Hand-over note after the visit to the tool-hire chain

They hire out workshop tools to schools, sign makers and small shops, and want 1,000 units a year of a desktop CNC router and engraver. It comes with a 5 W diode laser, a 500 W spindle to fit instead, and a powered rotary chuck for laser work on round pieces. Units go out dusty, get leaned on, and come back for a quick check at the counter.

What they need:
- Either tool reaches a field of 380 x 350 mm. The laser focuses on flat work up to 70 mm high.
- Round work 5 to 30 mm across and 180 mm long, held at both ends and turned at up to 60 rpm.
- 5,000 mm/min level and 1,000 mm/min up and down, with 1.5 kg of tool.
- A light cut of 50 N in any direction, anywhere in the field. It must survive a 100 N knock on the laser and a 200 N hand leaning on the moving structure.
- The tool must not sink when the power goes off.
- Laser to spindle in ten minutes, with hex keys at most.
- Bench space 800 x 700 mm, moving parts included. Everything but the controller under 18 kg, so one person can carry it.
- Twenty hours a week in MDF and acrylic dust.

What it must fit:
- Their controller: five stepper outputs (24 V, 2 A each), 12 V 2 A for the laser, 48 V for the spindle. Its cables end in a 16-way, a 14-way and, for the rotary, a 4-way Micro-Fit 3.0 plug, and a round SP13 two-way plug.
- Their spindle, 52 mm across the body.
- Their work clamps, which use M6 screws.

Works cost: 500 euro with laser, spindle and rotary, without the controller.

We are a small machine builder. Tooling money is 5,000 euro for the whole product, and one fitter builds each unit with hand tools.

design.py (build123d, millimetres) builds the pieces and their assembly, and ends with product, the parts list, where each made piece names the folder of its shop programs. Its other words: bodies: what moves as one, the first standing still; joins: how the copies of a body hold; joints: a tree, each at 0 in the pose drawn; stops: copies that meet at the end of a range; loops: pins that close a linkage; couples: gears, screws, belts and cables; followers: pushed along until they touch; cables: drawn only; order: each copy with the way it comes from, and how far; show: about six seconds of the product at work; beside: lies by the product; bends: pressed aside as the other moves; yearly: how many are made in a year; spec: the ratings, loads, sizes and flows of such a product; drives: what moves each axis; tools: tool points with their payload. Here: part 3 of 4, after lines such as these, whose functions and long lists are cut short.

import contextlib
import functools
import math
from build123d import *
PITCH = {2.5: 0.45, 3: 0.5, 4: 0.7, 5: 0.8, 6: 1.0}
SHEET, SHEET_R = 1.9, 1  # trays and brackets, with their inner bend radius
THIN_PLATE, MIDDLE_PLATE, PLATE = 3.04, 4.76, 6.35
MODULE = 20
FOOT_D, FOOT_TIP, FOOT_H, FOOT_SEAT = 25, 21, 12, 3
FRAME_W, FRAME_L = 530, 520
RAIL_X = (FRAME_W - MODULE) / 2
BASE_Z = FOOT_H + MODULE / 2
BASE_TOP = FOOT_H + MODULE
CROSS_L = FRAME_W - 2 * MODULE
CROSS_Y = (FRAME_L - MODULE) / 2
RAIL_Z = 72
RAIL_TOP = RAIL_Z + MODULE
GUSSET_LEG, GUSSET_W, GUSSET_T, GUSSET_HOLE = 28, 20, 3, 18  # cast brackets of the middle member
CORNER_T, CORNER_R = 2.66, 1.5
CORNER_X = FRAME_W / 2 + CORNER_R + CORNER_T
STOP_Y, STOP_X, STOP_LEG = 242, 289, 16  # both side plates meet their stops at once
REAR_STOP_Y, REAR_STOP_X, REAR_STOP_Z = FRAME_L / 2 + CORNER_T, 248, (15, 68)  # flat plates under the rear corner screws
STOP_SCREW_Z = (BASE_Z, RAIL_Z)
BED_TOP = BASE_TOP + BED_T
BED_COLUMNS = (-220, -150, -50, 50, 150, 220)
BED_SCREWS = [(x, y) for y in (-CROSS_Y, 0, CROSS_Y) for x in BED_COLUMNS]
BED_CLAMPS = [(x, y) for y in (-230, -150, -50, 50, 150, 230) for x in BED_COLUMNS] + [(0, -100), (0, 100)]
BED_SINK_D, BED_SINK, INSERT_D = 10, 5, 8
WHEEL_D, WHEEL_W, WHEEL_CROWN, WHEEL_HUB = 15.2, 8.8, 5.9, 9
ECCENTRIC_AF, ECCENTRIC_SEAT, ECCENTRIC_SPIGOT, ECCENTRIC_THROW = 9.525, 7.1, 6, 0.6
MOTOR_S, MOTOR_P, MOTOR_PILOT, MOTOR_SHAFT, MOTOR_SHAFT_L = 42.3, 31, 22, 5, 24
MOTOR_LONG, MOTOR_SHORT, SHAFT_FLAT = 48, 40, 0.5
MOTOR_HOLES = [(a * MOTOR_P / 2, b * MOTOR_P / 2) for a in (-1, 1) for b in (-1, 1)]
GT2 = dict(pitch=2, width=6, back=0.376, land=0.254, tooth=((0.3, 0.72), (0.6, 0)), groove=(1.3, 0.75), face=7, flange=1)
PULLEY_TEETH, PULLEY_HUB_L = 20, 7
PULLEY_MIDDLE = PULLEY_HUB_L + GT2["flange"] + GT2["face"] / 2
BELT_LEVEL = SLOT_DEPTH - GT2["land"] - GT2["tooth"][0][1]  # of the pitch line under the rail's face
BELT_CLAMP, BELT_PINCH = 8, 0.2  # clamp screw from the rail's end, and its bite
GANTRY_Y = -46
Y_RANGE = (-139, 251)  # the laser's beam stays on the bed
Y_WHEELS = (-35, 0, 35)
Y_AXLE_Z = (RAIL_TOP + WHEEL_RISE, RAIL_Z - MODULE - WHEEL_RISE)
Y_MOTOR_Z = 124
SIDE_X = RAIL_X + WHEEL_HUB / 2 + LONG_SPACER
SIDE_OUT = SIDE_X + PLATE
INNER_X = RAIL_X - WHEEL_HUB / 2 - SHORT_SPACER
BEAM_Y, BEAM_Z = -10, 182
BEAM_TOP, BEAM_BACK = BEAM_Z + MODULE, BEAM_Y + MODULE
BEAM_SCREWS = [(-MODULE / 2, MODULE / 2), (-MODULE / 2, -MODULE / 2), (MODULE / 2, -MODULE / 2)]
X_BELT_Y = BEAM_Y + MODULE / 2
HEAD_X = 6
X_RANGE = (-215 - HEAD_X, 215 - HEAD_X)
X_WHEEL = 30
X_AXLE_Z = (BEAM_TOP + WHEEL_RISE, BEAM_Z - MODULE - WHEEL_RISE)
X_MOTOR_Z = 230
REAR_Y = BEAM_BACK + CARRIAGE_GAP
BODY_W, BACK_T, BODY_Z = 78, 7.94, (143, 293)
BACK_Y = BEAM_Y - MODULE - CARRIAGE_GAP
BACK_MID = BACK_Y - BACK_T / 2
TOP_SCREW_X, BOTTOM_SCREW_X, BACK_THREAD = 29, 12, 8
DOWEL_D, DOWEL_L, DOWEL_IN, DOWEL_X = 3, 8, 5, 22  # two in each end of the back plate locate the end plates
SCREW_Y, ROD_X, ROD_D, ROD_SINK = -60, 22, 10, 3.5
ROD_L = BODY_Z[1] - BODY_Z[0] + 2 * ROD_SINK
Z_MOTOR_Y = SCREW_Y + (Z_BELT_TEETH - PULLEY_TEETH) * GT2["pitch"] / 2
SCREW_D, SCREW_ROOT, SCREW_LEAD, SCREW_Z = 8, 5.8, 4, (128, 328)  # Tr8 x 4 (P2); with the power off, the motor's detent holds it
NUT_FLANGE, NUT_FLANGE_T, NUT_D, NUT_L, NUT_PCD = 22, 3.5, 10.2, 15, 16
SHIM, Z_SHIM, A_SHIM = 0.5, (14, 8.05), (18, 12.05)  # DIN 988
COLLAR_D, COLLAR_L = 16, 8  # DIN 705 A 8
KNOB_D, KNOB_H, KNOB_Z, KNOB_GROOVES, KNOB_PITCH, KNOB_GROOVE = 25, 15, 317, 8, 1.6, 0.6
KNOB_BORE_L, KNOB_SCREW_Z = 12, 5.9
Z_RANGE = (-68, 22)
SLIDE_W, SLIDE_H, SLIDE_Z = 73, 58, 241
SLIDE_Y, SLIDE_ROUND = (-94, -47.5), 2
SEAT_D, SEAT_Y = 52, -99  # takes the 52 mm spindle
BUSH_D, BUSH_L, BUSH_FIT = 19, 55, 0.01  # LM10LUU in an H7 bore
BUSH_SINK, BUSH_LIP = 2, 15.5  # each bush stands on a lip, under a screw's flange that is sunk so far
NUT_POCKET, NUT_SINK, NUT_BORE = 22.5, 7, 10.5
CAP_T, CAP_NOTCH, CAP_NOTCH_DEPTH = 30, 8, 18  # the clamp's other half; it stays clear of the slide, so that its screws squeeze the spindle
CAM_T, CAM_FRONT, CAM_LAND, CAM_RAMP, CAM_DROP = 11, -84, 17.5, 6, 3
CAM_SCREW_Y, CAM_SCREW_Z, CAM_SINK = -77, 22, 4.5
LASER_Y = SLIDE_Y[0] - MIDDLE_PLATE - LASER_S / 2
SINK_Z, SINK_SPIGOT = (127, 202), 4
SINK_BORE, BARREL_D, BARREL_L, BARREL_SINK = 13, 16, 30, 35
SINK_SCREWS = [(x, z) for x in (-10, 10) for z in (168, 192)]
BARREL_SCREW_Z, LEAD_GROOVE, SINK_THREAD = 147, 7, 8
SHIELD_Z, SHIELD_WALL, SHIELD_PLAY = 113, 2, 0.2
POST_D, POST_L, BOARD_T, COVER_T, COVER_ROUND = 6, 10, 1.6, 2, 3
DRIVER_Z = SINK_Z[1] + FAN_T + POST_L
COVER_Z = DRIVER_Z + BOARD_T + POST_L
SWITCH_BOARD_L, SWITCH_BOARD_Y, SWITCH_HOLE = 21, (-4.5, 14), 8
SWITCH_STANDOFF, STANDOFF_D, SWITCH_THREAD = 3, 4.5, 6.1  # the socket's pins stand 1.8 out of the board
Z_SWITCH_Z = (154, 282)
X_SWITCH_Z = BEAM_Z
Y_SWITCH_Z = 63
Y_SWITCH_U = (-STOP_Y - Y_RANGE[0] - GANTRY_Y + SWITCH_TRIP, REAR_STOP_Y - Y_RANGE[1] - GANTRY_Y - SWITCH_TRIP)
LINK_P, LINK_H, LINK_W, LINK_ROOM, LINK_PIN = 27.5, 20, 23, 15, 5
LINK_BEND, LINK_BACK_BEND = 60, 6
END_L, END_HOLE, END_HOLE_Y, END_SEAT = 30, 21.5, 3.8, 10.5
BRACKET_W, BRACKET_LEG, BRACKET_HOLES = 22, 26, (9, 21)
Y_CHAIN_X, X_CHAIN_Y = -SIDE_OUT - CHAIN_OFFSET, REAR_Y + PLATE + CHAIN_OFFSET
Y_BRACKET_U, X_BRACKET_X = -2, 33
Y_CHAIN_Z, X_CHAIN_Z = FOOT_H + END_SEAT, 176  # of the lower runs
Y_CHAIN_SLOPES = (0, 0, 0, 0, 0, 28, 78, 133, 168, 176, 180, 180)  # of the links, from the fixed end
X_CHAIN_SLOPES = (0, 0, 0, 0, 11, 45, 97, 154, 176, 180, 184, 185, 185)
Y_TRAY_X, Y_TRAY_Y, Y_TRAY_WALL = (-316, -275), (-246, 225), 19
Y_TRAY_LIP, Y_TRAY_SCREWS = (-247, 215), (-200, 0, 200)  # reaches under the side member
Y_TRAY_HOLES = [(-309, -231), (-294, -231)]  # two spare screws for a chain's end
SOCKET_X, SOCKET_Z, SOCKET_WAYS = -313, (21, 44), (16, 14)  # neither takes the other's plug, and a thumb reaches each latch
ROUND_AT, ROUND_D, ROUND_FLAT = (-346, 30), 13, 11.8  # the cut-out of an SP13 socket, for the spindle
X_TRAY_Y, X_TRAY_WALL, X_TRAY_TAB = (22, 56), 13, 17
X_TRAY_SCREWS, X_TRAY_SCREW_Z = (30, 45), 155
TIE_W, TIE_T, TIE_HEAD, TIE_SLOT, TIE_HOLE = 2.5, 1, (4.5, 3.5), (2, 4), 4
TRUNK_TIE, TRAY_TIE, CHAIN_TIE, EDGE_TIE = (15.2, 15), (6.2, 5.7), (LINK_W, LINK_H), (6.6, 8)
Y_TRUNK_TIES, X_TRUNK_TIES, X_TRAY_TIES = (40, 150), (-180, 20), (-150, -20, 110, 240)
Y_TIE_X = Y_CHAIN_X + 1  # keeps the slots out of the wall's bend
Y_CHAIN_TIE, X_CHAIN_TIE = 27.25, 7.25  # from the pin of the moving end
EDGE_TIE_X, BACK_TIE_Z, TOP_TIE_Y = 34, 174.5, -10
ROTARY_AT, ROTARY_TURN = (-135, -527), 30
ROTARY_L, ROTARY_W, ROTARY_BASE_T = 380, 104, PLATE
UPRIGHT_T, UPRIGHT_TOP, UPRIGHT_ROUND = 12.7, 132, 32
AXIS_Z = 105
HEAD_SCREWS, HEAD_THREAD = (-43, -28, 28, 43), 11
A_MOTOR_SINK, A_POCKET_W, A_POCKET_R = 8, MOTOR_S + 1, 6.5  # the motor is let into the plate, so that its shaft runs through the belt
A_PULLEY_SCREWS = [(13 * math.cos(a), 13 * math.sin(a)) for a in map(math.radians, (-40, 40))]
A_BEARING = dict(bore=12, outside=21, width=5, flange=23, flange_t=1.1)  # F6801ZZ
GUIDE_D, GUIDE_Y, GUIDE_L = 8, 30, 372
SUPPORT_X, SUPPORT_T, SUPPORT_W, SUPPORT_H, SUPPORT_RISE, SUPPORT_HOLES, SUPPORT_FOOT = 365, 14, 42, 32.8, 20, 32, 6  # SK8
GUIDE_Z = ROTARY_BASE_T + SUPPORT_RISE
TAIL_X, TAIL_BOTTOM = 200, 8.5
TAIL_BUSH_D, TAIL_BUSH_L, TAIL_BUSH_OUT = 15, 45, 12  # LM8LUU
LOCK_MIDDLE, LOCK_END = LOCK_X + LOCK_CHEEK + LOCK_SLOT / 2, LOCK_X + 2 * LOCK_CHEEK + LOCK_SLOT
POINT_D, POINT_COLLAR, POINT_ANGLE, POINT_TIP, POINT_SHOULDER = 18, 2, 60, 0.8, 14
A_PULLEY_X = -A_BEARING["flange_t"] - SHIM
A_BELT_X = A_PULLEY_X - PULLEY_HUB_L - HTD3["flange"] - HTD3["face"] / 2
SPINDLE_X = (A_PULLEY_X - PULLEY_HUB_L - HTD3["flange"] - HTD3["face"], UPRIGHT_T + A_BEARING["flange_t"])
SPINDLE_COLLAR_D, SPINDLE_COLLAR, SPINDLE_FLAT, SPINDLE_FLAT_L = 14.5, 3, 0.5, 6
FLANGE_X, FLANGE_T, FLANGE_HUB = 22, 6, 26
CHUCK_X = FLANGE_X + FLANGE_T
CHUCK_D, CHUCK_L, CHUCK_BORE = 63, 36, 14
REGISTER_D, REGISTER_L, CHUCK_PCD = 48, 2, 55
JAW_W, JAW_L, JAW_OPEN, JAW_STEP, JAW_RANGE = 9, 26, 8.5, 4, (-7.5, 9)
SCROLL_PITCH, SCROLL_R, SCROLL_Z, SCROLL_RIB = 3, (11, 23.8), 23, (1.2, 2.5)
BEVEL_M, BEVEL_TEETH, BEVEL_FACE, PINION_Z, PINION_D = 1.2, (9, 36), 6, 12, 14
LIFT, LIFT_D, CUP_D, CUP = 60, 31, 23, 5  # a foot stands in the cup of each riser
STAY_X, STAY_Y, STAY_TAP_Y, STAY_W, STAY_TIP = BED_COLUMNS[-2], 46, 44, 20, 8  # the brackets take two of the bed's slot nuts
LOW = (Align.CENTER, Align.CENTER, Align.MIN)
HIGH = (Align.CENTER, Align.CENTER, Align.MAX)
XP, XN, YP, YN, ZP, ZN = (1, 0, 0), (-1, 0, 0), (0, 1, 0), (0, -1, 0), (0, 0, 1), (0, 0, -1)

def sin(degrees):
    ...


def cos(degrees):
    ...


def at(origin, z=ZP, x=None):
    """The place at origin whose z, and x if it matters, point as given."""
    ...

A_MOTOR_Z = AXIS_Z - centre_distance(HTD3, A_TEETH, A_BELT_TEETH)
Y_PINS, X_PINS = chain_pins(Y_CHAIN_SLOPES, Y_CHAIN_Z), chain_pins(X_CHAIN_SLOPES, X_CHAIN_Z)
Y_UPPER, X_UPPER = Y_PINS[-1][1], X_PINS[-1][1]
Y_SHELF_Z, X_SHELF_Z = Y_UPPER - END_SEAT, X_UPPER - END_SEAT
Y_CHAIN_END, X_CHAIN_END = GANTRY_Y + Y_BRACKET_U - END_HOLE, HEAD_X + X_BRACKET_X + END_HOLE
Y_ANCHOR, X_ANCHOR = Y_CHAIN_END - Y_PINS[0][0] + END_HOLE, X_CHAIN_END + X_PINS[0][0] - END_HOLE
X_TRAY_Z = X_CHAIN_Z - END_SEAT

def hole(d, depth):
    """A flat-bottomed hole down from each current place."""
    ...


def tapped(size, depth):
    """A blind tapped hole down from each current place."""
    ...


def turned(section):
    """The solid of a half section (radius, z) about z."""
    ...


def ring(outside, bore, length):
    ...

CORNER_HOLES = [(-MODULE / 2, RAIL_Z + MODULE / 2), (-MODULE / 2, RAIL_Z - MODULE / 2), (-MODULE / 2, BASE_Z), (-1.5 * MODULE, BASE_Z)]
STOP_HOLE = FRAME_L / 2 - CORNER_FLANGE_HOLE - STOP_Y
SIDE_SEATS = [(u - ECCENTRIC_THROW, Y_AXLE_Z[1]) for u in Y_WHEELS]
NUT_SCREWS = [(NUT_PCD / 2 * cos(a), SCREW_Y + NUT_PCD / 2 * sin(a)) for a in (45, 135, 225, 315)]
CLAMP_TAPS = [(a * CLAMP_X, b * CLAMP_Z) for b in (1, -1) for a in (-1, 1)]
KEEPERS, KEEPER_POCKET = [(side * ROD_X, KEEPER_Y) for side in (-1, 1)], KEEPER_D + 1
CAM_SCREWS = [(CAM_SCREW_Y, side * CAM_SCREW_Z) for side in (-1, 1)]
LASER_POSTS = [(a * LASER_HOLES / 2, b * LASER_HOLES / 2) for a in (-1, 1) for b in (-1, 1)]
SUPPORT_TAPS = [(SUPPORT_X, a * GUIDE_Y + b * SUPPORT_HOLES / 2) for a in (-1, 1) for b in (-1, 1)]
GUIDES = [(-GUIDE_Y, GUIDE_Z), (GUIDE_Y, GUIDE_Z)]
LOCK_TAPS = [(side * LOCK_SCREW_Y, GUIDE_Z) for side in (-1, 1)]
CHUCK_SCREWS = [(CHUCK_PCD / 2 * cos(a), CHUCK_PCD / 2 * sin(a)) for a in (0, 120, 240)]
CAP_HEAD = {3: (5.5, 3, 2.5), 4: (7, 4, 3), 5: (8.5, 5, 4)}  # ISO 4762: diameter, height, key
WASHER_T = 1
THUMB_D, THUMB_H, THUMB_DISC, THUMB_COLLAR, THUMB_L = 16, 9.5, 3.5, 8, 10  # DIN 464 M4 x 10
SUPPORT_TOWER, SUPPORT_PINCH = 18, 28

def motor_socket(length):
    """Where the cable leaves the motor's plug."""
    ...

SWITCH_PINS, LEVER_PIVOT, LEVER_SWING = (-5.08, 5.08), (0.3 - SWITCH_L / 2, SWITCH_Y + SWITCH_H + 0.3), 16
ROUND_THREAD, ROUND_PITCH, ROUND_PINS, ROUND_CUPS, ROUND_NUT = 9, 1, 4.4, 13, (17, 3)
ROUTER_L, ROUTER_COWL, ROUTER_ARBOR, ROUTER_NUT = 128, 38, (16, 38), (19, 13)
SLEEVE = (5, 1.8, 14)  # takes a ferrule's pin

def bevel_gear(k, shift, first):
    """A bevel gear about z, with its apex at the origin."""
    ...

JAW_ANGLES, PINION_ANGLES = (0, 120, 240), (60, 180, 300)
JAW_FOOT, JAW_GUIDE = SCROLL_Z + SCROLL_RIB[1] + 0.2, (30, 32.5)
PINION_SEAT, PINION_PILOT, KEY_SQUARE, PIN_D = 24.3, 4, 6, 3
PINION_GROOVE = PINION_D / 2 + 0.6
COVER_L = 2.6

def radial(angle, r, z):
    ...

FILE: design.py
def make_chuck_body():
    with BuildPart() as body:
        Cylinder(CHUCK_D / 2, CHUCK_L, align=LOW)
        chamfer(body.edges().filter_by(GeomType.CIRCLE), 0.6)
        add(ring(REGISTER_D, 2 * SCROLL_R[0] - 0.1, JAW_FOOT), mode=Mode.SUBTRACT)
        with Locations(at((0, 0, 0), ZN)):
            hole(CHUCK_BORE, CHUCK_L)
            hole(REGISTER_D, REGISTER_L + COVER_L)
        with Locations(*[at((x, y, 0), ZN) for x, y in CHUCK_SCREWS]):
            tapped(4, 8)
        with Locations(*[radial(a, CHUCK_D / 2, PINION_Z) for a in PINION_ANGLES]):
            hole(PINION_D + 0.3, 12)
            hole(PINION_PILOT + 0.1, CHUCK_D / 2 - 8)
        with Locations(*PIN_PLACES):
            Cylinder(PIN_D / 2, PINION_Z + 6, align=LOW, mode=Mode.SUBTRACT)
        with PolarLocations(0, 3):
            for low, high, width in ((SCROLL_Z + 0.1, JAW_GUIDE[0], JAW_W), (*JAW_GUIDE, JAW_W - 3), (JAW_GUIDE[1], CHUCK_L, JAW_W)):
                with Locations((0, 0, low)):
                    Box(CHUCK_D, width + 0.1, high - low, align=(Align.MIN, Align.CENTER, Align.MIN), mode=Mode.SUBTRACT)
    return body.part


PIN_PLACES = [Rot(0, 0, a) * Pos(CHUCK_PCD / 2, PINION_GROOVE, 0) for a in PINION_ANGLES]


def make_chuck_cover():
    """The back cover, with the three pins that keep the pinions in."""
    with BuildPart() as cover:
        with Locations((0, 0, REGISTER_L + 0.1)):
            add(ring(REGISTER_D, CHUCK_BORE, COVER_L - 0.1))
        with Locations(*PIN_PLACES):
            Cylinder(PIN_D / 2, PINION_Z + 6, align=LOW)
    return cover.part


def make_chuck_scroll():
    inner, outer = SCROLL_R
    rib, high = SCROLL_RIB
    angles = range(0, 3 * 360 + 181, 15)
    edge = lambda off: [((r := inner + 1.2 + off + SCROLL_PITCH * a / 360) * cos(a), r * sin(a)) for a in angles]
    with BuildPart() as scroll:
        with Locations((0, 0, PINION_Z)):
            add(bevel_gear(1, -0.35, 5))
        with Locations((0, 0, SCROLL_Z)):
            Cylinder(outer, SCROLL_Z - PINION_Z - PINION_D / 2 - 0.4, align=HIGH)
        with BuildSketch(Plane.XY.offset(SCROLL_Z)):
            with BuildLine():
                inside, outside = edge(-rib / 2), edge(rib / 2)
                Spline(*inside)
                Spline(*outside)
                Line(inside[0], outside[0])
                Line(inside[-1], outside[-1])
            make_face()
        extrude(amount=high, dir=ZP)
        Cylinder(inner, 2 * CHUCK_L, mode=Mode.SUBTRACT)
    return scroll.part


def make_chuck_pinion():
    """Along z, counted from the chuck's axis; the key's square is at its outer end."""
    head, end, groove = PINION_D / 2, CHUCK_D / 2 - 0.5, CHUCK_PCD / 2
    with BuildPart() as pinion:
        add(bevel_gear(0, 0.35, 0))
        add(turned([(0, 8.5), (PINION_PILOT / 2, 8.5), (PINION_PILOT / 2, PINION_SEAT), (head, PINION_SEAT), (head, groove - PIN_D / 2 - 0.1), (head - 1.1, groove - PIN_D / 2 - 0.1),
                    (head - 1.1, groove + PIN_D / 2 + 0.1), (head, groove + PIN_D / 2 + 0.1), (head, end), (0, end)]))
        with Locations((0, 0, end)):
            Box(KEY_SQUARE, KEY_SQUARE, KEY_SQUARE, align=HIGH, mode=Mode.SUBTRACT)
    return pinion.part


KEY_D, KEY_L, KEY_BAR = 10, 60, (5, 70)


def make_chuck_key():
    """Along z from its square end; the bar lies along x."""
    with BuildPart() as key:
        Box(KEY_SQUARE - 0.1, KEY_SQUARE - 0.1, KEY_L, align=LOW)
        with Locations((0, 0, KEY_L)):
            Cylinder(KEY_D / 2, KEY_L - 2 * KEY_SQUARE, align=HIGH)
        with Locations(at((0, 0, KEY_L - KEY_D), XP)):
            Cylinder(KEY_BAR[0] / 2, KEY_BAR[1])
    return key.part


def make_chuck_jaw(number):
    """Along x; the teeth of each jaw lie a third of a pitch further out than those of the one before."""
    inner, outer, step = JAW_OPEN, JAW_OPEN + JAW_L, JAW_L / 3
    first = SCROLL_R[0] + 1.2 + SCROLL_PITCH * (JAW_ANGLES[number] / 360 + 0.5)
    teeth = [r for k in range(-2, 8) if inner + 2 < (r := first + k * SCROLL_PITCH) < outer - 1]
    with BuildPart() as jaw:
        with BuildSketch(Plane.XZ):
            Polygon((inner, JAW_FOOT), (outer, JAW_FOOT), *[p for k in range(3) for p in ((outer - k * step, CHUCK_L + (k + 1) * JAW_STEP), (outer - (k + 1) * step, CHUCK_L + (k + 1) * JAW_STEP))], align=None)
        extrude(amount=JAW_W / 2, both=True)
        with BuildSketch():
            nose = inner + (JAW_W / 2 - 0.6) * math.tan(math.radians(30))
            Polygon((inner, -0.6), (nose, -JAW_W / 2), (outer, -JAW_W / 2), (outer, JAW_W / 2), (nose, JAW_W / 2), (inner, 0.6), align=None)
        extrude(amount=2 * CHUCK_L, mode=Mode.INTERSECT)
        with Locations(*[(outer, side * JAW_W / 2, JAW_GUIDE[0] - 0.05) for side in (-1, 1)]):
            Box(2 * outer, 3, JAW_GUIDE[1] - JAW_GUIDE[0] + 0.1, align=LOW, mode=Mode.SUBTRACT)
        with BuildSketch(Plane.XY.offset(JAW_FOOT)):
            with Locations(*[(r, 0) for r in teeth]):
                Ellipse(0.82, 1.8)
        extrude(amount=-SCROLL_RIB[1])
    return jaw.part


# ---- Where each copy sits, on which body, and the way it goes in

PLACES, BODIES, JOINS, JOINTS, COUPLES, LOOPS, BENDS, STOPS, FOLLOWERS = {}, {"frame": []}, [], [], [], [], [], [], []
STEPS = [[]]
SIDES = (-1, 1)


def put(piece, body, *places):
    """Copies of a piece on a body; gives their names."""
    first = len(PLACES.setdefault(piece, [])) + 1
    names = [f"{piece}-{first + k}" for k in range(len(places))]
    PLACES[piece] += places
    BODIES.setdefault(body, []).extend(names)
    return names


def point(place, *local):
    return [round(v, 3) for v in (place * Pos(*local or (0, 0, 0))).position]


def direction(place, local=ZP):
    return [round(v, 6) for v in (place * Pos(*local)).position - place.position]


def facing(origin, z, y):
    return at(origin, z, Vector(y).cross(Vector(z)))


def step(copies, way=None, travel=None):
    STEPS[-1].append({"put": copies, **({"from": list(way), "travel": travel} if way else {})})
    return copies


def fit(piece, body, places, way=None, travel=40):
    return step(put(piece, body, *places), way, travel)


def screw_in(piece, body, places, travel=20):
    """Pieces that go in along their own axes: one step for each direction."""
    names, ways = put(piece, body, *places), [tuple(direction(place)) for place in places]
    for way in dict.fromkeys(ways):
        step([name for name, own in zip(names, ways) if own == way], way, travel)
    return names


def lay_in(copies, how="threaded"):
    STEPS[-1].append({"put": copies, "in_place": how})
    return copies


@contextlib.contextmanager
def aside(name, way=None, travel=None):
    """What is built apart and then goes in as one."""
    STEPS.append([])
    yield
    steps = STEPS.pop()
    STEPS[-1].append({"group": name, "steps": steps})
    step([f"@{name}"], way, travel)


def join(copies, other, how):
    JOINS.extend([copy, other, how] for copy in copies)


def joint(name, kind, on, place, axis=ZP, **more):
    JOINTS.append({"name": name, "type": kind, "on": on, "moves": name, "at": point(place), "axis": direction(place, axis), **more})


def wheel(body, place, rail, drive):
    """A V wheel that rolls on a rail."""
    name = f"wheel {len(PLACES.get('Wheel tyre', [])) + 1}"
    tyre = put("Wheel tyre", name, place)
    joint(name, "hinge", body, place)
    COUPLES.append({"follows": name, "drive": drive, "between": [*tyre, rail], "friction": True})
    return tyre + put("Wheel bearings", body, place)


def pulley(piece, body, place, bore, flat):
    """A pulley goes on along its shaft; one set screw bears on the shaft's flat, the other on its round."""
    name, = fit(piece, body, [place], direction(place))
    screw_in("Set screw M3x4", body, [place * at((bore / 2 - flat + 4, 0, PULLEY_HUB_L / 2), XP), place * at((0, bore / 2 + 4, PULLEY_HUB_L / 2), YP)], 5)
    return name


def motor(size, body, rotor, place, plate, hub, turn=0, screw="Cap screw M3x10", wheel_on="Motor pulley"):
    """A stepper behind a plate, with its plug and pulley; gives the motor's two parts, the pulley, and the plug's place."""
    shaft = place * Rot(0, 0, turn)
    parts = step(put(f"{size} stepper", body, place) + put(f"{size} stepper rotor", rotor, shaft), direction(place, ZN), 60)
    screw_in(screw, body, [place * Pos(x, y, plate) for x, y in MOTOR_HOLES])
    joint(rotor, "hinge", body, place)
    plug = place * Pos(*motor_socket(MOTOR_LONG if size == "Long" else MOTOR_SHORT))
    join(fit("Motor plug", body, [plug], direction(plug, YN), 10), parts[0], "press")
    return parts, pulley(wheel_on, rotor, shaft * Pos(0, 0, hub), MOTOR_SHAFT, SHAFT_FLAT), plug


def bearing(name, fixed, turning, place, way, plate, shaft):
    """A ball bearing, with a light press in its plate and on its shaft."""
    outer, inner = step(put(f"{name} outer ring", fixed, place) + put(f"{name} inner ring", turning, place), way, 20)
    JOINS.extend([[outer, f"{plate}-1", "press"], [inner, f"{shaft}-1", "press"]])


SWITCH_SOCKET = Pos(0, SWITCH_BOARD_Y[0], BOARD_T)
SOCKET_MIDDLE, SOCKET_PINS = 2.4, 8.25  # height of the cable, and from there to the pins


def limit_switch(name, body, origin, out, toward, striker):
    """A switch board on two spacers; gives the place where its cable leaves."""
    board = facing(origin, out, toward) * Pos(0, 0, SWITCH_STANDOFF)
    fit("Switch spacer", body, [board * Pos(side * SWITCH_HOLE, 0, -SWITCH_STANDOFF) for side in SIDES], out, 10)
    with aside(name, out, 15):
        bare = fit("Switch board", body, [board])
        switch, lever = step(put("Limit switch", body, board * Pos(0, 0, BOARD_T)) + put("Limit switch lever", f"{name} lever", board * Pos(0, 0, BOARD_T)), out, 10)
        join([switch] + fit("Switch socket", body, [board * SWITCH_SOCKET], out, 10), bare[0], "solder")
    screw_in("Button screw M2.5x10", body, [board * Pos(side * SWITCH_HOLE, 0, BOARD_T) for side in SIDES], 10)
    joint(f"{name} lever", "hinge", body, board * Pos(*LEVER_PIVOT, BOARD_T), range=[-LEVER_SWING, 0])
    FOLLOWERS.append({"joint": f"{name} lever", "between": [lever, striker], "toward": 1})
    return board * SWITCH_SOCKET * Pos(0, 0, SOCKET_MIDDLE)


def axle_nuts(body, places):
    """Upper axles first; a washer covers the wide hole of each lower one."""
    upper, lower = places[:len(places) // 2], places[len(places) // 2:]
    screw_in("Washer", body, lower, 10)
    screw_in("Lock nut M5", body, upper + [place * Pos(0, 0, WASHER_T) for place in lower], 10)


def chain_end(piece, body, place):
    fit(piece, body, [place], ZP, 25)
    screw_in("Flat screw M3x10", body, [place * Pos(END_HOLE, side * END_HOLE_Y, -LINK_ROOM / 2) for side in SIDES], 12)
    screw_in("Lock nut M3", body, [place * at((END_HOLE, side * END_HOLE_Y, -END_SEAT - SHEET), ZN) for side in SIDES], 6)


def bracket_screws(body, bracket):
    screw_in("Button screw M3x8", body, [bracket * at((SHEET, 0, z), XP) for z in BRACKET_HOLES], 12)


def drag_chain(name, fixed, moving, origin, ahead, pins, slopes):
    """A chain from its fixed end up to its moving end; gives the body and the place of each link's middle."""
    ahead, up = Vector(ahead), Vector(ZP)
    spots = [Vector(origin) + ahead * along + up * height for along, height in pins]
    middles, on = [], fixed
    chain_end("Chain fixed end", fixed, at(spots[0], ZP, -ahead))
    for k, (spot, slope, before) in enumerate(zip(spots, slopes, (0, *slopes))):
        link, place = f"{name} {k + 1}", at(spot, ahead * sin(slope) - up * cos(slope), ahead * cos(slope) + up * sin(slope))
        lay_in(put("Chain link", link, place), "opened")
        joint(link, "hinge", on, place, YP, limp=True, range=[before - slope - (LINK_BACK_BEND if k else 0.5), before - slope + LINK_BEND])
        middles.append((link, place * Pos(LINK_P / 2, 0, 0)))
        on = link
    last = at(spots[-1], ZP, -ahead)
    LOOPS.append({"between": [on, moving], "at": point(last), "axis": direction(last, YP)})
    return middles


# Base frame
GUSSETS = [at((side * CROSS_L / 2, -side * MODULE / 2, BASE_Z), ZP, (-side, 0, 0)) for side in SIDES]
FEET = [Pos(a * RAIL_X, b * CROSS_Y, FOOT_H) for a in SIDES for b in SIDES]


def cross_member(y, more_nuts):
    fit("Cross member", "frame", [at((0, y, BASE_Z), XP)])
    fit("Slot nut M5", "frame", [Pos(x, y, BASE_TOP) for x in BED_COLUMNS] + more_nuts, XP, FRAME_W)


with aside("middle member"):
    cross_member(0, [gusset * at((GUSSET_HOLE, 0, 0), YP) for gusset in GUSSETS])

for side, gusset in zip(SIDES, GUSSETS):
    with aside(f"side member {side}", (side, 0, 0), 30):
        fit("Side member", "frame", [at((side * RAIL_X, 0, BASE_Z), YP)])
        under = [-CROSS_Y, CROSS_Y, *(Y_TRAY_SCREWS if side < 0 else ())]
        fit("Slot nut M5", "frame", [at((side * RAIL_X, y, FOOT_H), ZN, YP) for y in under] + [gusset * at((0, GUSSET_HOLE, 0), XP)], YP, FRAME_L)
    fit("Gusset", "frame", [gusset], ZP, 30)
    screw_in("Button screw M5x8", "frame", [gusset * at((GUSSET_T, GUSSET_HOLE, 0), XP), gusset * at((GUSSET_HOLE, GUSSET_T, 0), YP)])
for end in SIDES:
    with aside(f"end member {end}", (0, end, 0), 30):
        cross_member(end * CROSS_Y, [at((side * (FRAME_W / 2 + CORNER_HOLES[3][0]), end * FRAME_L / 2, BASE_Z), (0, end, 0)) for side in SIDES])


def corner_screws(end, piece, holes, plates=1):
    screw_in(piece, "frame", [at((side * (FRAME_W / 2 + x), end * (FRAME_L / 2 + plates * CORNER_T), z), (0, end, 0)) for side in SIDES for x, z in holes])


def corner_plates(end):
    for side in SIDES:
        piece = "Right corner plate" if side != end else "Left corner plate"
        fit(piece, "frame", [at((side * FRAME_W / 2, end * FRAME_L / 2, 0), ZP, (-end, 0, 0))], (0, end, 0), 30)
    corner_screws(end, "Cap screw M5x8", CORNER_HOLES[3:])


Y_CLAMPS = {(side, end): at((side * RAIL_X, end * (FRAME_L / 2 - BELT_CLAMP), RAIL_TOP), ZP, YP) for side in SIDES for end in SIDES}
CLAMP_SCREW = Pos(0, 0, 6 - BELT_LEVEL + GT2["back"] - BELT_PINCH)
corner_plates(-1)
corner_screws(-1, "Cap screw M5x16", CORNER_HOLES[2:3])
RAILS = {}
for side in SIDES:
    with aside(f"rail {side}", ZP, 60):
        RAILS[side], = fit("Y rail", "frame", [at((side * RAIL_X, 0, RAIL_Z), YP)])
        fit("Slot nut M4", "frame", [Y_CLAMPS[side, -1]], YN, 20)
corner_screws(-1, "Cap screw M5x16", CORNER_HOLES[:2])

# Y carriages
joint("gantry", "slide", "frame", Pos(0, GANTRY_Y, RAIL_TOP), YP, range=list(Y_RANGE))
Y_MOTORS = {}
for side in SIDES:
    out, inward = (side, 0, 0), (-side, 0, 0)
    axles = [(GANTRY_Y + u, z) for z in Y_AXLE_Z for u in Y_WHEELS]
    with aside(f"Y carriage {side}", YP, FRAME_L):
        fit("Side plate", "gantry", [at((min(side * SIDE_X, side * SIDE_OUT), GANTRY_Y, 0), XP)])
        Y_MOTORS[side] = motor("Long", "gantry", f"Y rotor {side}", facing((side * SIDE_OUT, GANTRY_Y, Y_MOTOR_Z), inward, YN), PLATE, SIDE_OUT - RAIL_X - PULLEY_MIDDLE)
        fit("Long eccentric", "gantry", [at((side * SIDE_X, GANTRY_Y + u, z), inward, YN) for u, z in SIDE_SEATS], inward)
        screw_in("Button screw M5x45", "gantry", [at((side * SIDE_OUT, y, z), out) for y, z in axles], 50)
        screw_in("Long spacer", "gantry", [at((side * SIDE_X, y, z), inward) for y, z in axles[:3]], 50)
        step([name for y, z in axles for name in wheel("gantry", at((side * RAIL_X, y, z), XP), RAILS[side], "gantry")], inward, 40)
        fit("Short spacer", "gantry", [at((side * INNER_X, y, z), out) for y, z in axles], inward)
        fit("Inner plate", "gantry", [at((min(side * INNER_X, side * (INNER_X - THIN_PLATE)), GANTRY_Y, 0), XP)], inward)
        axle_nuts("gantry", [at((side * (INNER_X - THIN_PLATE), y, z), inward) for y, z in axles])
fit("Slot nut M4", "frame", [Y_CLAMPS[side, 1] for side in SIDES], YP, 20)
corner_plates(1)
corner_screws(1, "Cap screw M5x16", CORNER_HOLES[:1])
REAR_STOPS = fit("Rear stop", "frame", [at((0, REAR_STOP_Y + CORNER_T * (side > 0), 0), (0, -side, 0), (side, 0, 0)) for side in SIDES], YP, 30)
corner_screws(1, "Cap screw M5x16", CORNER_HOLES[1:3], 2)


def open_belt(axis, fixed, moving, run, loop, clamps, rotor, wheel_on, sense):
    """A belt that is clamped at both ends of a slot, and lifted over the carriage's pulley."""
    belt, lifted = lay_in(put(f"{axis} belt", fixed, run) + put(f"{axis} belt loop", moving, loop))
    screw_in("Button screw M4x6", fixed, [clamp * CLAMP_SCREW for clamp in clamps], 10)
    COUPLES.append({"follows": rotor, "drive": moving, "ratio": sense * 360 / (PULLEY_TEETH * GT2["pitch"]), "between": [wheel_on, lifted]})
    BENDS.append([lifted, wheel_on])


for side in SIDES:
    open_belt("Y", "frame", "gantry", at((side * RAIL_X, 0, RAIL_TOP), XP), at((side * RAIL_X, GANTRY_Y, RAIL_TOP), XP),
              [Y_CLAMPS[side, end] for end in SIDES], f"Y rotor {side}", Y_MOTORS[side][1], -side)

# Feet, chain tray, stops and bed
step(put("Foot", "frame", *FEET) + put("Foot washer", "frame", *[foot * Pos(0, 0, -FOOT_SEAT) for foot in FEET]), ZN, 20)
screw_in("Button screw M5x8", "frame", [foot * at((0, 0, -FOOT_SEAT), ZN) for foot in FEET])
Y_TRAY, = fit("Y chain tray", "frame", [Pos(0, 0, FOOT_H)], XN, 80)
screw_in("Washer", "frame", [at((-RAIL_X, y, FOOT_H - SHEET), ZN) for y in Y_TRAY_SCREWS])
screw_in("Button screw M5x8", "frame", [at((-RAIL_X, y, FOOT_H - SHEET - WASHER_T), ZN) for y in Y_TRAY_SCREWS])
screw_in("Button screw M3x8", "frame", [Pos(x, y, FOOT_H) for x, y in Y_TRAY_HOLES])
screw_in("Lock nut M3", "frame", [at((x, y, FOOT_H - SHEET), ZN) for x, y in Y_TRAY_HOLES], 8)
*HARNESS, SPINDLE_SOCKET = [at((x, Y_TRAY_Y[1] + SHEET, z), YP) for x, z in (*[(SOCKET_X, z) for z in SOCKET_Z], ROUND_AT)]
screw_in("Spindle socket", "frame", [SPINDLE_SOCKET])
screw_in("Socket nut", "frame", [SPINDLE_SOCKET * at((0, 0, -SHEET), ZN)])
for piece, place in zip(("Motor socket", "Tool socket"), HARNESS):
    join(screw_in(piece, "frame", [place]), Y_TRAY, "snap")
FRONT_STOPS = [fit(piece, "frame", [Pos(side * CORNER_X, -STOP_Y, 0)], ZP, 90)[0] for side, piece in zip(SIDES, ("Front stop", "Right front stop"))]
screw_in("Button screw M3x5", "frame", [at((side * (CORNER_X + SHEET), -STOP_Y - STOP_HOLE, z), (side, 0, 0)) for side in SIDES for z in STOP_SCREW_Z], 12)
Y_STOPS = (FRONT_STOPS[0], REAR_STOPS[0])
with aside("bed", ZP, 120):
    BED, = fit("Bed", "frame", [Pos(0, 0, BED_TOP)])
    join(fit("Bed insert", "frame", [Pos(x, y, BASE_TOP) for x, y in BED_CLAMPS], ZN, 15), BED, "press")
screw_in("Button screw M5x12", "frame", [Pos(x, y, BED_TOP - BED_SINK) for x, y in BED_SCREWS])

# X beam, X carriage and Z unit
HEAD = Pos(HEAD_X, 0, 0)
X_CLAMPS = [Pos(side * (SIDE_X - BELT_CLAMP), X_BELT_Y, BEAM_TOP) for side in SIDES]
X_AXLES = [(HEAD_X + side * X_WHEEL, z) for z in X_AXLE_Z for side in SIDES]
Z_TOP, Z_BOTTOM, BACK_FRONT, REAR_OUT = BODY_Z[1] + PLATE, BODY_Z[0] - PLATE, BACK_Y - BACK_T, REAR_Y + PLATE
SCREW, SLIDE = HEAD * Pos(0, SCREW_Y, 0), HEAD * Pos(0, 0, SLIDE_Z)
joint("carriage", "slide", "gantry", HEAD * Pos(0, BEAM_Y, BEAM_Z), XP, range=list(X_RANGE))
joint("slide", "slide", "carriage", SCREW * Pos(0, 0, SLIDE_Z), range=list(Z_RANGE))
joint("lead screw", "hinge", "carriage", SCREW * Pos(0, 0, Z_TOP))
with aside("beam", ZP, 200):
    BEAM, = fit("X beam", "gantry", [at((0, BEAM_Y, BEAM_Z), XP)])
    with aside("X carriage", XP, 2 * SIDE_X):
        REAR_PLATE, = fit("Rear plate", "carriage", [at((HEAD_X, REAR_OUT, 0), YN)])
        X_MOTOR = motor("Long", "carriage", "X rotor", facing((HEAD_X, REAR_OUT, X_MOTOR_Z), YN, ZN), PLATE, REAR_OUT - X_BELT_Y - PULLEY_MIDDLE)
        fit("Short spacer", "carriage", [at((x, REAR_Y, z), YN) for x, z in X_AXLES[:2]], YN)
        fit("Eccentric", "carriage", [at((x + ECCENTRIC_THROW, REAR_Y, z), YN) for x, z in X_AXLES[2:]], YN)
        screw_in("Washer", "carriage", [at((x, REAR_OUT, z), YP) for x, z in X_AXLES])
        screw_in("Cap screw M5x65", "carriage", [at((x, REAR_OUT + WASHER_T, z), YP) for x, z in X_AXLES], 70)
        step([name for x, z in X_AXLES for name in wheel("carriage", at((x, X_BELT_Y, z), YP), BEAM, "carriage")], YN, 60)
        screw_in("Middle spacer", "carriage", [at((x, X_BELT_Y - WHEEL_HUB / 2, z), YN) for x, z in X_AXLES], 50)
        step([name for x, z in X_AXLES for name in wheel("carriage", at((x, X_BELT_Y - MODULE, z), YP), BEAM, "carriage")], YN, 40)
        fit("Short spacer", "carriage", [at((x, BACK_Y, z), YP) for x, z in X_AXLES[:2]], YN)
        fit("Eccentric", "carriage", [at((x + ECCENTRIC_THROW, BACK_Y, z), YP) for x, z in X_AXLES[2:]], YN)
        with aside("Z back", YN, 40):
            BACK_PLATE, = fit("Z back plate", "carriage", [at((HEAD_X, BACK_FRONT, 0), YN)])
            DOWELS = [HEAD * at((side * DOWEL_X, BACK_MID, z - end * DOWEL_IN), (0, 0, end)) for end, z in zip(SIDES, BODY_Z) for side in SIDES]
            join(screw_in("Dowel pin", "carriage", DOWELS, 10), BACK_PLATE, "press")
        axle_nuts("carriage", [at((x, BACK_FRONT, z), YN) for x, z in X_AXLES])
        fit("Z bottom plate", "carriage", [at((HEAD_X, 0, Z_BOTTOM), ZN, XN)], ZN)
        fit("Z rod", "carriage", [SCREW * Pos(side * ROD_X, 0, BODY_Z[0] - ROD_SINK) for side in SIDES], ZP, ROD_L)
        screw_in("Cap screw M4x12", "carriage", [HEAD * at((side * x, y, Z_BOTTOM), ZN) for side in SIDES for x, y in ((BOTTOM_SCREW_X, BACK_MID), (ROD_X, SCREW_Y))])
        with aside("Z slide", ZP, 100):
            Z_SLIDE, = fit("Z slide", "slide", [SLIDE])
            BUSH_TOP = SLIDE * Pos(0, 0, SLIDE_H / 2 - BUSH_SINK)
            fit("Z ball bush", "slide", [BUSH_TOP * Pos(side * ROD_X, SCREW_Y, -BUSH_L) for side in SIDES], ZP, SLIDE_H + 2)
            screw_in("Keeper screw", "slide", [BUSH_TOP * Pos(x, y) for x, y in KEEPERS])
            LEAD_NUT, = fit("Lead nut", "slide", [SLIDE * Pos(0, SCREW_Y, SLIDE_H / 2 - NUT_SINK)], ZP)
            screw_in("Cap screw M3x8", "slide", [SLIDE * Pos(x, y, SLIDE_H / 2 - NUT_SINK + NUT_FLANGE_T) for x, y in NUT_SCREWS])
            Z_CAM, = fit("Z cam", "slide", [SLIDE * at((SLIDE_W / 2 + CAM_T, 0, 0), XP)], XP)
            screw_in("Cap screw M3x12", "slide", [SLIDE * at((SLIDE_W / 2 + CAM_T - CAM_SINK, y, z), XP) for y, z in CAM_SCREWS])
        with aside("Z top", ZP, 60):
            fit("Z top plate", "carriage", [HEAD * Pos(0, 0, Z_TOP)])
            Z_MOTOR = motor("Short", "carriage", "Z rotor", facing((HEAD_X, Z_MOTOR_Y, BODY_Z[1]), ZP, YN), PLATE, PLATE + SHIM, 180 / PULLEY_TEETH)
        screw_in("Cap screw M4x12", "carriage", [HEAD * Pos(side * x, y, Z_TOP) for side in SIDES for x, y in ((TOP_SCREW_X, BACK_MID), (ROD_X, SCREW_Y))])
        bearing("Z bearing", "carriage", "lead screw", SCREW * Pos(0, 0, Z_BOTTOM), ZN, "Z bottom plate", "Lead screw")
        bearing("Z bearing", "carriage", "lead screw", SCREW * at((0, 0, Z_TOP), ZN), ZP, "Z top plate", "Lead screw")
        LEAD_SCREW, = fit("Lead screw", "lead screw", [SCREW], ZP, SCREW_Z[1] - SCREW_Z[0])  # it is wound in through the nut
        screw_in("Z shim", "lead screw", [SCREW * Pos(0, 0, Z_TOP), SCREW * at((0, 0, Z_BOTTOM), ZN)])
        COLLAR = SCREW * Pos(0, 0, Z_BOTTOM - SHIM - COLLAR_L)
        fit("Shaft collar", "lead screw", [COLLAR], ZN)
        screw_in("Set screw M4x4", "lead screw", [COLLAR * at((0, SCREW_D / 2 + 4, COLLAR_L / 2), YP)], 8)
        SCREW_PULLEY = pulley("Screw pulley", "lead screw", SCREW * at((0, 0, Z_TOP + SHIM), ZP, YN), SCREW_D, 0)
        Z_BELT, = lay_in(put("Z belt", "carriage", SCREW * at((0, 0, Z_TOP + SHIM + PULLEY_MIDDLE), ZP, YP)), "wound")
        fit("Knob", "lead screw", [SCREW * Pos(0, 0, KNOB_Z)], ZP)
        screw_in("Set screw M4x8", "lead screw", [SCREW * at((0, SCREW_D / 2 + 8, KNOB_Z + KNOB_SCREW_Z), YP)], 12)
    for side, clamp in zip(SIDES, X_CLAMPS):
        fit("Slot nut M4", "gantry", [clamp], (side, 0, 0), 20)
screw_in("Cap screw M5x16", "gantry", [at((side * SIDE_OUT, BEAM_Y + u, BEAM_Z + z), (side, 0, 0)) for side in SIDES for u, z in BEAM_SCREWS])
open_belt("X", "gantry", "carriage", at((0, X_BELT_Y, BEAM_TOP), YN), at((HEAD_X, X_BELT_Y, BEAM_TOP), YN), X_CLAMPS, "X rotor", X_MOTOR[1], 1)
COUPLES.append({"follows": "lead screw", "drive": "slide", "ratio": -360 / SCREW_LEAD, "between": [LEAD_SCREW, LEAD_NUT], "unit": True})
COUPLES.append({"follows": "Z rotor", "drive": "lead screw", "between": [Z_MOTOR[1], SCREW_PULLEY], "belt": Z_BELT})

# Laser
LASER = HEAD * Pos(0, LASER_Y, 0)
DRIVER_SOCKET_Y = 4
DRIVER_SOCKET = at((0, DRIVER_SOCKET_Y, BOARD_T), ZP, XN)
with aside("laser", YN, 60):
    HEAT_SINK, = fit("Heat sink", "slide", [LASER * Pos(0, 0, SINK_Z[0])])
    fit("Diode barrel", "slide", [LASER * Pos(0, 0, SINK_Z[0] + BARREL_SINK)], ZN)
    screw_in("Set screw M4x10", "slide", [LASER * at((0, BARREL_D / 2 - 0.02 + 10, BARREL_SCREW_Z), YP)])
    join(fit("Shield", "slide", [LASER * Pos(0, 0, SHIELD_Z)], ZN), HEAT_SINK, "glue")
    step(put("Fan frame", "slide", LASER * Pos(0, 0, SINK_Z[1])) + put("Fan rotor", "slide", LASER * Pos(0, 0, SINK_Z[1])), ZP, 30)
    fit("Board spacer", "slide", [LASER * Pos(x, y, DRIVER_Z - POST_L) for x, y in LASER_POSTS], ZP)
    with aside("driver", ZP, 20):
        DRIVER, = fit("Driver board", "slide", [LASER * Pos(0, 0, DRIVER_Z)])
        join(fit("Driver socket", "slide", [LASER * Pos(0, 0, DRIVER_Z) * DRIVER_SOCKET], ZP), DRIVER, "solder")
    fit("Board spacer", "slide", [LASER * Pos(x, y, COVER_Z - POST_L) for x, y in LASER_POSTS], ZP)
    fit("Laser cover", "slide", [LASER * Pos(0, 0, COVER_Z)], ZP)
    screw_in("Stack screw", "slide", [LASER * Pos(x, y, COVER_Z + COVER_T) for x, y in LASER_POSTS], 55)
    fit("Laser plate", "slide", [at((HEAD_X, SLIDE_Y[0], 0), YN)], YP)
    screw_in("Button screw M3x10", "slide", [HEAD * at((x, SLIDE_Y[0], z), YP) for x, z in SINK_SCREWS])
screw_in("Thumb screw", "slide", [SLIDE * at((x, SLIDE_Y[0] - MIDDLE_PLATE, z), YN) for x, z in CLAMP_TAPS[:2]])
LASER_CONNECTOR = SLIDE * at((38, -84, 38), ZP, YP)  # over the slide, where the laser's own lead is unplugged
fit("Laser connector", "slide", [LASER_CONNECTOR], XP, 40)

# Limit switches
Y_SWITCHES = [limit_switch(f"Y switch {end}", "gantry", (-SIDE_OUT, GANTRY_Y + u, Y_SWITCH_Z), XN, (0, end, 0), stop) for end, u, stop in zip(SIDES, Y_SWITCH_U, Y_STOPS)]
X_SWITCHES = [limit_switch(f"X switch {side}", "gantry", (side * (SIDE_X + PLATE / 2), BEAM_BACK, X_SWITCH_Z), YP, (-side, 0, 0), REAR_PLATE) for side in SIDES]
Z_SWITCHES = [limit_switch(f"Z switch {end}", "carriage", (HEAD_X + BODY_W / 2, BACK_MID, z), XP, YN, Z_CAM) for end, z in zip(SIDES, Z_SWITCH_Z)]

# Drag chains
X_TRAY, = fit("X chain tray", "gantry", [Pos(0, 0, X_TRAY_Z)], YP, 60)
screw_in("Button screw M4x8", "gantry", [at((side * (SIDE_X - SHEET), y, X_TRAY_SCREW_Z), (-side, 0, 0)) for side in SIDES for y in X_TRAY_SCREWS])
Y_BRACKET, X_BRACKET = at((-SIDE_OUT, GANTRY_Y + Y_BRACKET_U, Y_SHELF_Z - SHEET), ZN, XN), at((HEAD_X + X_BRACKET_X, REAR_OUT, X_SHELF_Z), ZP, YP)
with aside("Y chain bracket", XN, 50):
    fit("Chain bracket", "gantry", [Y_BRACKET])
    chain_end("Chain moving end", "gantry", at((Y_CHAIN_X, Y_CHAIN_END, Y_UPPER), ZP, YP))
bracket_screws("gantry", Y_BRACKET)
fit("Chain bracket", "carriage", [X_BRACKET], YP, 50)
bracket_screws("carriage", X_BRACKET)
chain_end("Chain moving end", "carriage", at((X_CHAIN_END, X_CHAIN_Y, X_UPPER), ZP, XN))
Y_LINKS = drag_chain("Y link", "frame", "gantry", (Y_CHAIN_X, Y_CHAIN_END, 0), YN, Y_PINS, Y_CHAIN_SLOPES)
X_LINKS = drag_chain("X link", "gantry", "carriage", (X_CHAIN_END, X_CHAIN_Y, 0), XP, X_PINS, X_CHAIN_SLOPES)
FERRULES = [at(tip, (1, -0.3, -1), (1, 0, 1)) for tip in ((HEAD_X + 72, -44, 276), (HEAD_X + 66, -44, 274))]
fit("Ferrule", "carriage", FERRULES, XP, 20)


def ties(piece, body, other, corners, across, up):
    """Cable ties round a piece and the cables on it."""
    join(lay_in(put(piece, body, *[at(corner, tuple(Vector(across).cross(Vector(up))), across) for corner in corners]), "tied"), other, "tie")


TIE_EDGE = HEAD_X + EDGE_TIE_X + math.sqrt(TIE_HOLE**2 - TIE_W**2) / 2
ties("Trunk tie", "frame", Y_TRAY, [(Y_TIE_X - TRUNK_TIE[0] / 2, y, FOOT_H - SHEET) for y in Y_TRUNK_TIES], XP, ZP)
ties("Trunk tie", "gantry", X_TRAY, [(x, X_CHAIN_Y - TRUNK_TIE[0] / 2, X_TRAY_Z - SHEET) for x in X_TRUNK_TIES], YP, ZP)
ties("Tray tie", "gantry", X_TRAY, [(x, X_TRAY_Y[0], X_TRAY_Z - SHEET) for x in X_TRAY_TIES], YP, ZP)
ties("Chain tie", "gantry", "Chain bracket-1", [(Y_CHAIN_X - LINK_W / 2, Y_CHAIN_END + Y_CHAIN_TIE, Y_SHELF_Z - SHEET + LINK_H)], XP, ZN)
ties("Chain tie", "carriage", "Chain moving end-2", [(X_CHAIN_END - X_CHAIN_TIE, X_CHAIN_Y + LINK_W / 2, X_UPPER + LINK_H / 2)], YN, ZN)
ties("Edge tie", "carriage", "Z back plate-1", [(TIE_EDGE, BACK_Y, BACK_TIE_Z)], XP, YN)
ties("Edge tie", "carriage", "Z top plate-1", [(TIE_EDGE, TOP_TIE_Y, Z_TOP - EDGE_TIE[1])], XP, ZP)

ROTARY = Pos(*ROTARY_AT) * Rot(0, 0, ROTARY_TURN)
TO_TAIL, TO_HEAD = direction(ROTARY, XP), direction(ROTARY, XN)
SPINDLE = ROTARY * at((0, 0, AXIS_Z), XP, ZP)
FLANGE = ROTARY * at((0, 0, AXIS_Z), XP, YN)
CHUCK = FLANGE * Pos(0, 0, CHUCK_X)
TAIL = ROTARY * Pos(TAIL_X, 0, 0)
LOCK = TAIL * Pos(0, 0, GUIDE_Z)
LOCK_THUMB = LOCK * Pos(LOCK_MIDDLE, GUIDE_Y, GUIDE_D / 2 + THUMB_L)
POINT_DEPTH = SHIM + POINT_COLLAR + (POINT_D / 2 - JAW_OPEN) / math.tan(math.radians(POINT_ANGLE / 2))
TAIL_RANGE = (CHUCK_X + CHUCK_L + 3 * JAW_STEP + POINT_DEPTH - TAIL_X, SUPPORT_X - SUPPORT_T / 2 - TAIL_X - LOCK_END)
joint("chuck", "hinge", "frame", SPINDLE)
with aside("rotary", YN, 200):
    ROTARY_BASE, = fit("Rotary base", "frame", [ROTARY])
    with aside("headstock", ZP, 20):
        fit("Head plate", "frame", [ROTARY * at((UPRIGHT_T, 0, 0), XP)])
        A_WEB = UPRIGHT_T - A_MOTOR_SINK
        A_MOTOR = motor("Short", "frame", "A rotor", ROTARY * facing((A_WEB, 0, A_MOTOR_Z), XN, YN), A_WEB, A_WEB - A_PULLEY_X, 0, "Cap screw M3x8", "Small A pulley")
        bearing("A bearing", "frame", "chuck", SPINDLE * Pos(0, 0, -A_BEARING["flange_t"]), TO_HEAD, "Head plate", "Chuck spindle")
        fit("Bearing spacer", "chuck", [SPINDLE * Pos(0, 0, A_BEARING["width"] - A_BEARING["flange_t"])], TO_TAIL, 20)
        bearing("A bearing", "frame", "chuck", SPINDLE * at((0, 0, SPINDLE_X[1]), ZN), TO_TAIL, "Head plate", "Chuck spindle")
        with aside("chuck", TO_TAIL, 60):
            CHUCK_FLANGE, = fit("Chuck flange", "chuck", [FLANGE])
            join(fit("Chuck spindle", "chuck", [SPINDLE], TO_HEAD), CHUCK_FLANGE, "press")
            PINIONS = [CHUCK * radial(angle, 0, PINION_Z) for angle in PINION_ANGLES]
            JAWS = [CHUCK * Rot(0, 0, angle) for angle in JAW_ANGLES]
            CHUCK_BODY, _, SCROLL = put("Chuck body", "chuck", CHUCK) + put("Chuck cover", "chuck", CHUCK) + put("Chuck scroll", "scroll", CHUCK)
            PINION_NAMES = [put("Chuck pinion", f"pinion {k + 1}", place)[0] for k, place in enumerate(PINIONS)]
            JAW_NAMES = [put(f"Chuck jaw {'ABC'[k]}", f"jaw {k + 1}", place)[0] for k, place in enumerate(JAWS)]
            step([CHUCK_BODY, "Chuck cover-1", SCROLL, *PINION_NAMES, *JAW_NAMES], TO_TAIL, 20)
            screw_in("Cap screw M4x12", "chuck", [FLANGE * at((x, y, FLANGE_X), ZN) for x, y in CHUCK_SCREWS])
        fit("A shim", "chuck", [SPINDLE * Pos(0, 0, A_PULLEY_X)], TO_HEAD)
        A_PULLEY = pulley("Large A pulley", "chuck", ROTARY * at((A_PULLEY_X, 0, AXIS_Z), XN, ZP), A_BEARING["bore"], SPINDLE_FLAT)
        screw_in("Cap screw M3x6", "chuck", [ROTARY * at((SPINDLE_X[0], 0, AXIS_Z), XN, ZP) * Pos(x, y) for x, y in A_PULLEY_SCREWS])
        A_BELT, = lay_in(put("A belt", "frame", ROTARY * at((A_BELT_X, 0, A_MOTOR_Z), XP, ZP)), "wound")
    screw_in("Flat screw M5x16", "frame", [ROTARY * at((UPRIGHT_T / 2, y, 0), ZN) for y in HEAD_SCREWS])
    GUIDE_RODS = fit("Guide rod", "frame", [ROTARY * at((0, y, z), XP) for y, z in GUIDES], TO_TAIL, 40)
    with aside("tailstock", TO_TAIL, ROTARY_L):
        TAIL_PLATE, = fit("Tail plate", "tail", [TAIL * at((0, 0, 0), XN, YN)])
        LOCK_BLOCK, = fit("Lock block", "tail", [LOCK], TO_TAIL)
        screw_in("Cap screw M4x40", "tail", [LOCK * at((LOCK_END, y, 0), XP) for y, _ in LOCK_TAPS], 45)
        TAIL_BUSHES = fit("Tail ball bush", "tail", [TAIL * at((-TAIL_BUSH_OUT, y, z), XP) for y, z in GUIDES], TO_HEAD)
        bearing("Point bearing", "tail", "point", TAIL * at((0, 0, AXIS_Z), XP), TO_HEAD, "Tail plate", "Tail point")
        join(TAIL_BUSHES, TAIL_PLATE, "glue")
        TAIL_POINT, = fit("Tail point", "point", [TAIL * at((0, 0, AXIS_Z), XN)], TO_HEAD)
        fit("Shaft collar", "tail", [LOCK * facing((LOCK_MIDDLE - COLLAR_L / 2, GUIDE_Y, 0), XP, ZP)], direction(ROTARY, YP), 25)
    SUPPORTS = [ROTARY * at((SUPPORT_X, side * GUIDE_Y, ROTARY_BASE_T), ZP, (side, 0, 0)) for side in SIDES]
    SUPPORT_NAMES = fit("Rod support", "frame", SUPPORTS, TO_TAIL)
    screw_in("Button screw M5x12", "frame", [ROTARY * Pos(x, y, ROTARY_BASE_T + SUPPORT_FOOT) for x, y in SUPPORT_TAPS])
    screw_in("Cap screw M4x12", "frame", [support * at((0, SUPPORT_TOWER / 2 - 4, SUPPORT_PINCH), YP) for support in SUPPORTS])
    JOINS += [[support, rod, "clamp"] for support, rod in zip(SUPPORT_NAMES, GUIDE_RODS)]
    TAIL_LOCK, = screw_in("Thumb screw", "tail lock", [LOCK_THUMB])
COUPLES.append({"follows": "A rotor", "drive": "chuck", "between": [A_MOTOR[1], A_PULLEY], "belt": A_BELT})
joint("tail", "slide", "frame", TAIL, XP, range=[round(v, 2) for v in TAIL_RANGE], after={"tail lock": 360}, holds_by=[TAIL_LOCK, GUIDE_RODS[1]])
joint("tail lock", "screw", "tail", LOCK_THUMB, pitch=PITCH[4], range=[0, 3800], comes_out=True)
joint("point", "hinge", "tail", TAIL * at((0, 0, AXIS_Z), XP))
STOPS += [{"joint": "tail", "at": round(at_, 2), "between": pair} for at_, pair in zip(TAIL_RANGE, ([TAIL_POINT, JAW_NAMES[0]], [LOCK_BLOCK, SUPPORT_NAMES[1]]))]

# The chuck's key turns a pinion, the pinion the scroll, and the scroll moves the jaws
BEVEL_RATIO = BEVEL_TEETH[0] / BEVEL_TEETH[1]
joint("scroll", "hinge", "chuck", CHUCK, range=sorted(-360 * travel / SCROLL_PITCH for travel in JAW_RANGE), holds_by=[CHUCK_BODY, SCROLL])
for k, (pinion, jaw) in enumerate(zip(PINIONS, JAWS)):
    joint(f"pinion {k + 1}", "hinge", "chuck", pinion)
    joint(f"jaw {k + 1}", "slide", "chuck", jaw, XP, range=list(JAW_RANGE))
    COUPLES.append({"follows": f"pinion {k + 1}", "drive": "scroll", "ratio": -1 / BEVEL_RATIO, "between": [PINION_NAMES[k], SCROLL]})
    COUPLES.append({"follows": f"jaw {k + 1}", "drive": "scroll", "ratio": -SCROLL_PITCH / 360, "between": [JAW_NAMES[k], SCROLL]})

KIT_Y = FRAME_L / 2 + 28
ROUTER = at((20, KIT_Y + ROUTER_L + ROUTER_COWL, SEAT_D / 2), YN)
SLEEVES = [at((x, KIT_Y + 45, SLEEVE[0] / 2), YP) for x in (-25, -32)]
KIT = step(put("Spindle motor", "frame", ROUTER) + put("Spindle arbor", "frame", ROUTER), ZP, 60)[:1]
for piece, places in {
    "Lead sleeve": SLEEVES,
    "Clamp cap": [at((100, KIT_Y + 5, CAP_T), YN)],
    "Cap screw M4x25": [at((x, KIT_Y, CAP_HEAD[4][1]), ZN) for x in range(150, 190, 10)],
    "Foot riser": [at((x, KIT_Y + y, LIFT_D / 2), XP) for x in (-220, -150) for y in (-9, 24)],
    "Rotary bracket": [at((205 - 5 * k, KIT_Y + 28 - 5 * k, STAY_W / 2), XN, ZP) for k in (0, 1)],
    "Cap screw M5x8": [at((x, KIT_Y + 15, CAP_HEAD[5][1]), ZN) for x in range(150, 190, 10)],
    "Chuck key": [at((-76, KIT_Y, KEY_D / 2), YP)],
}.items():
    for place in places:
        KIT += fit(piece, "frame", [place], ZP, 60)

# ---- Cables. The controller is a box of its own, with the mains, its fuse and its earth; no more than 48 V comes to the machine.
# Its three harness plugs go into the sockets on the Y chain's tray.
# 24 V 8 A to its five chopper drivers: left Y, right Y and X motor at 2 A, Z motor at 1.7 A, each by four cores of 0.34 mm2 from the
#   16-way socket; the rotary's motor at 1.7 A by its own lead.
# 12 V 2 A to the laser's driver board, by three pins of the 14-way socket (12 V, ground, PWM) and the connector over the slide; the
#   board feeds the diode and the fan.
# 48 V 10.4 A to the spindle, by two leads of 1.5 mm2 from the round socket, whose pins go into the sleeves of its own leads; while
#   the laser is fitted they hang free, and the controller's tool switch leaves them dead.
# 5 V 20 mA to the six limit switches, which open their inputs, by six pins of the 14-way socket and a ground pin for each axis.
# The controller's stop button cuts the 24, 12 and 48 V rails.

MOTOR_CABLE, SPINDLE_LEAD, SWITCH_CABLE, WIRE = 3.4, 3, 2.4, 1.2
CHAIN_ROWS = (5.4, 1.9, -1.2)  # from the middle of a link toward its back
RISER_Y, RISER_R = 42, 28
Y_TRUNK = ([("frame", at((x, y, Y_CHAIN_Z), ZN, YN)) for x, y in (*[(Y_TIE_X, y) for y in Y_TRUNK_TIES[::-1]], (Y_CHAIN_X, Y_ANCHOR + END_L - END_HOLE))] + Y_LINKS
           + [("gantry", at((Y_CHAIN_X, Y_CHAIN_END + END_L, Y_UPPER), ZP, YP))])
RISER = [("gantry", place) for place in (at((Y_CHAIN_X, RISER_Y - RISER_R, Y_UPPER), ZP, YP), at((Y_CHAIN_X, RISER_Y, Y_UPPER + RISER_R), YN, ZP),
                                         at((Y_CHAIN_X, RISER_Y, X_CHAIN_Z - RISER_R), YN, ZP), at((Y_CHAIN_X + RISER_R, RISER_Y, X_CHAIN_Z), YN, XP))]
X_TRUNK = ([("gantry", at((x, X_CHAIN_Y, X_CHAIN_Z), ZN, XP)) for x in (X_TRUNK_TIES[0], X_ANCHOR - END_L)] + X_LINKS
           + [("carriage", at((X_CHAIN_END, X_CHAIN_Y, X_UPPER), ZP, XN)), ("carriage", at((X_CHAIN_END - 21, X_CHAIN_Y, X_UPPER + 21), XP, ZP))])
TO_HEAD_UNIT = Y_TRUNK + RISER + X_TRUNK


def via(body, *points):
    return [[body, [round(v, 2) for v in spot], list(way)] for spot, way in points]


def into(plug):
    """The end of a cable at a plug."""
    return point(plug), direction(plug, YP)


def cable(d, row, across, trunk, rest, finish="black rubber", pin=None):
    """From a harness socket along its lane of the trunk, and then on its own way."""
    start = via("frame", (pin or point(HARNESS[row > 0], -1.5 * across, 2 * (row > 1) - 1, -9), YN))
    lane = [via(body, (point(place, 0, across, CHAIN_ROWS[row]), direction(place, XP)))[0] for body, place in trunk]
    return {"d": d, "finish": finish, "through": start + lane + rest}


def wire(finish, body, *points):
    return {"d": WIRE, "finish": finish, "through": via(body, *points)}


def spindle_lead(across, ferrule, z):
    """Along the top plate's edge and through its tie."""
    x = HEAD_X + (BODY_W + SPINDLE_LEAD) / 2 + 0.1
    way = [((x + 1, 16, z), YN), ((x, TOP_TIE_Y + 3, z), YN), ((x, TOP_TIE_Y - 3, z), YN), (point(ferrule), direction(ferrule))]
    cup = point(SPINDLE_SOCKET, -math.copysign(ROUND_PINS / 2, across), 0, -ROUND_CUPS)
    return cable(SPINDLE_LEAD, 1, across, TO_HEAD_UNIT, via("carriage", ((x, 35, z - 17), (0.2, -0.3, 1)), *way), "#8c1c16 plastic", cup)


def motor_lead(finish, sleeve, z):
    """From the spindle motor's side to its sleeve."""
    way = [(point(ROUTER, -SEAT_D / 2, 0, z), XN), (point(sleeve, 0, 10, -20), (0, 1, -0.7)), (point(sleeve), YP)]
    return {"d": SPINDLE_LEAD, "finish": finish, "through": via("frame", *way)}
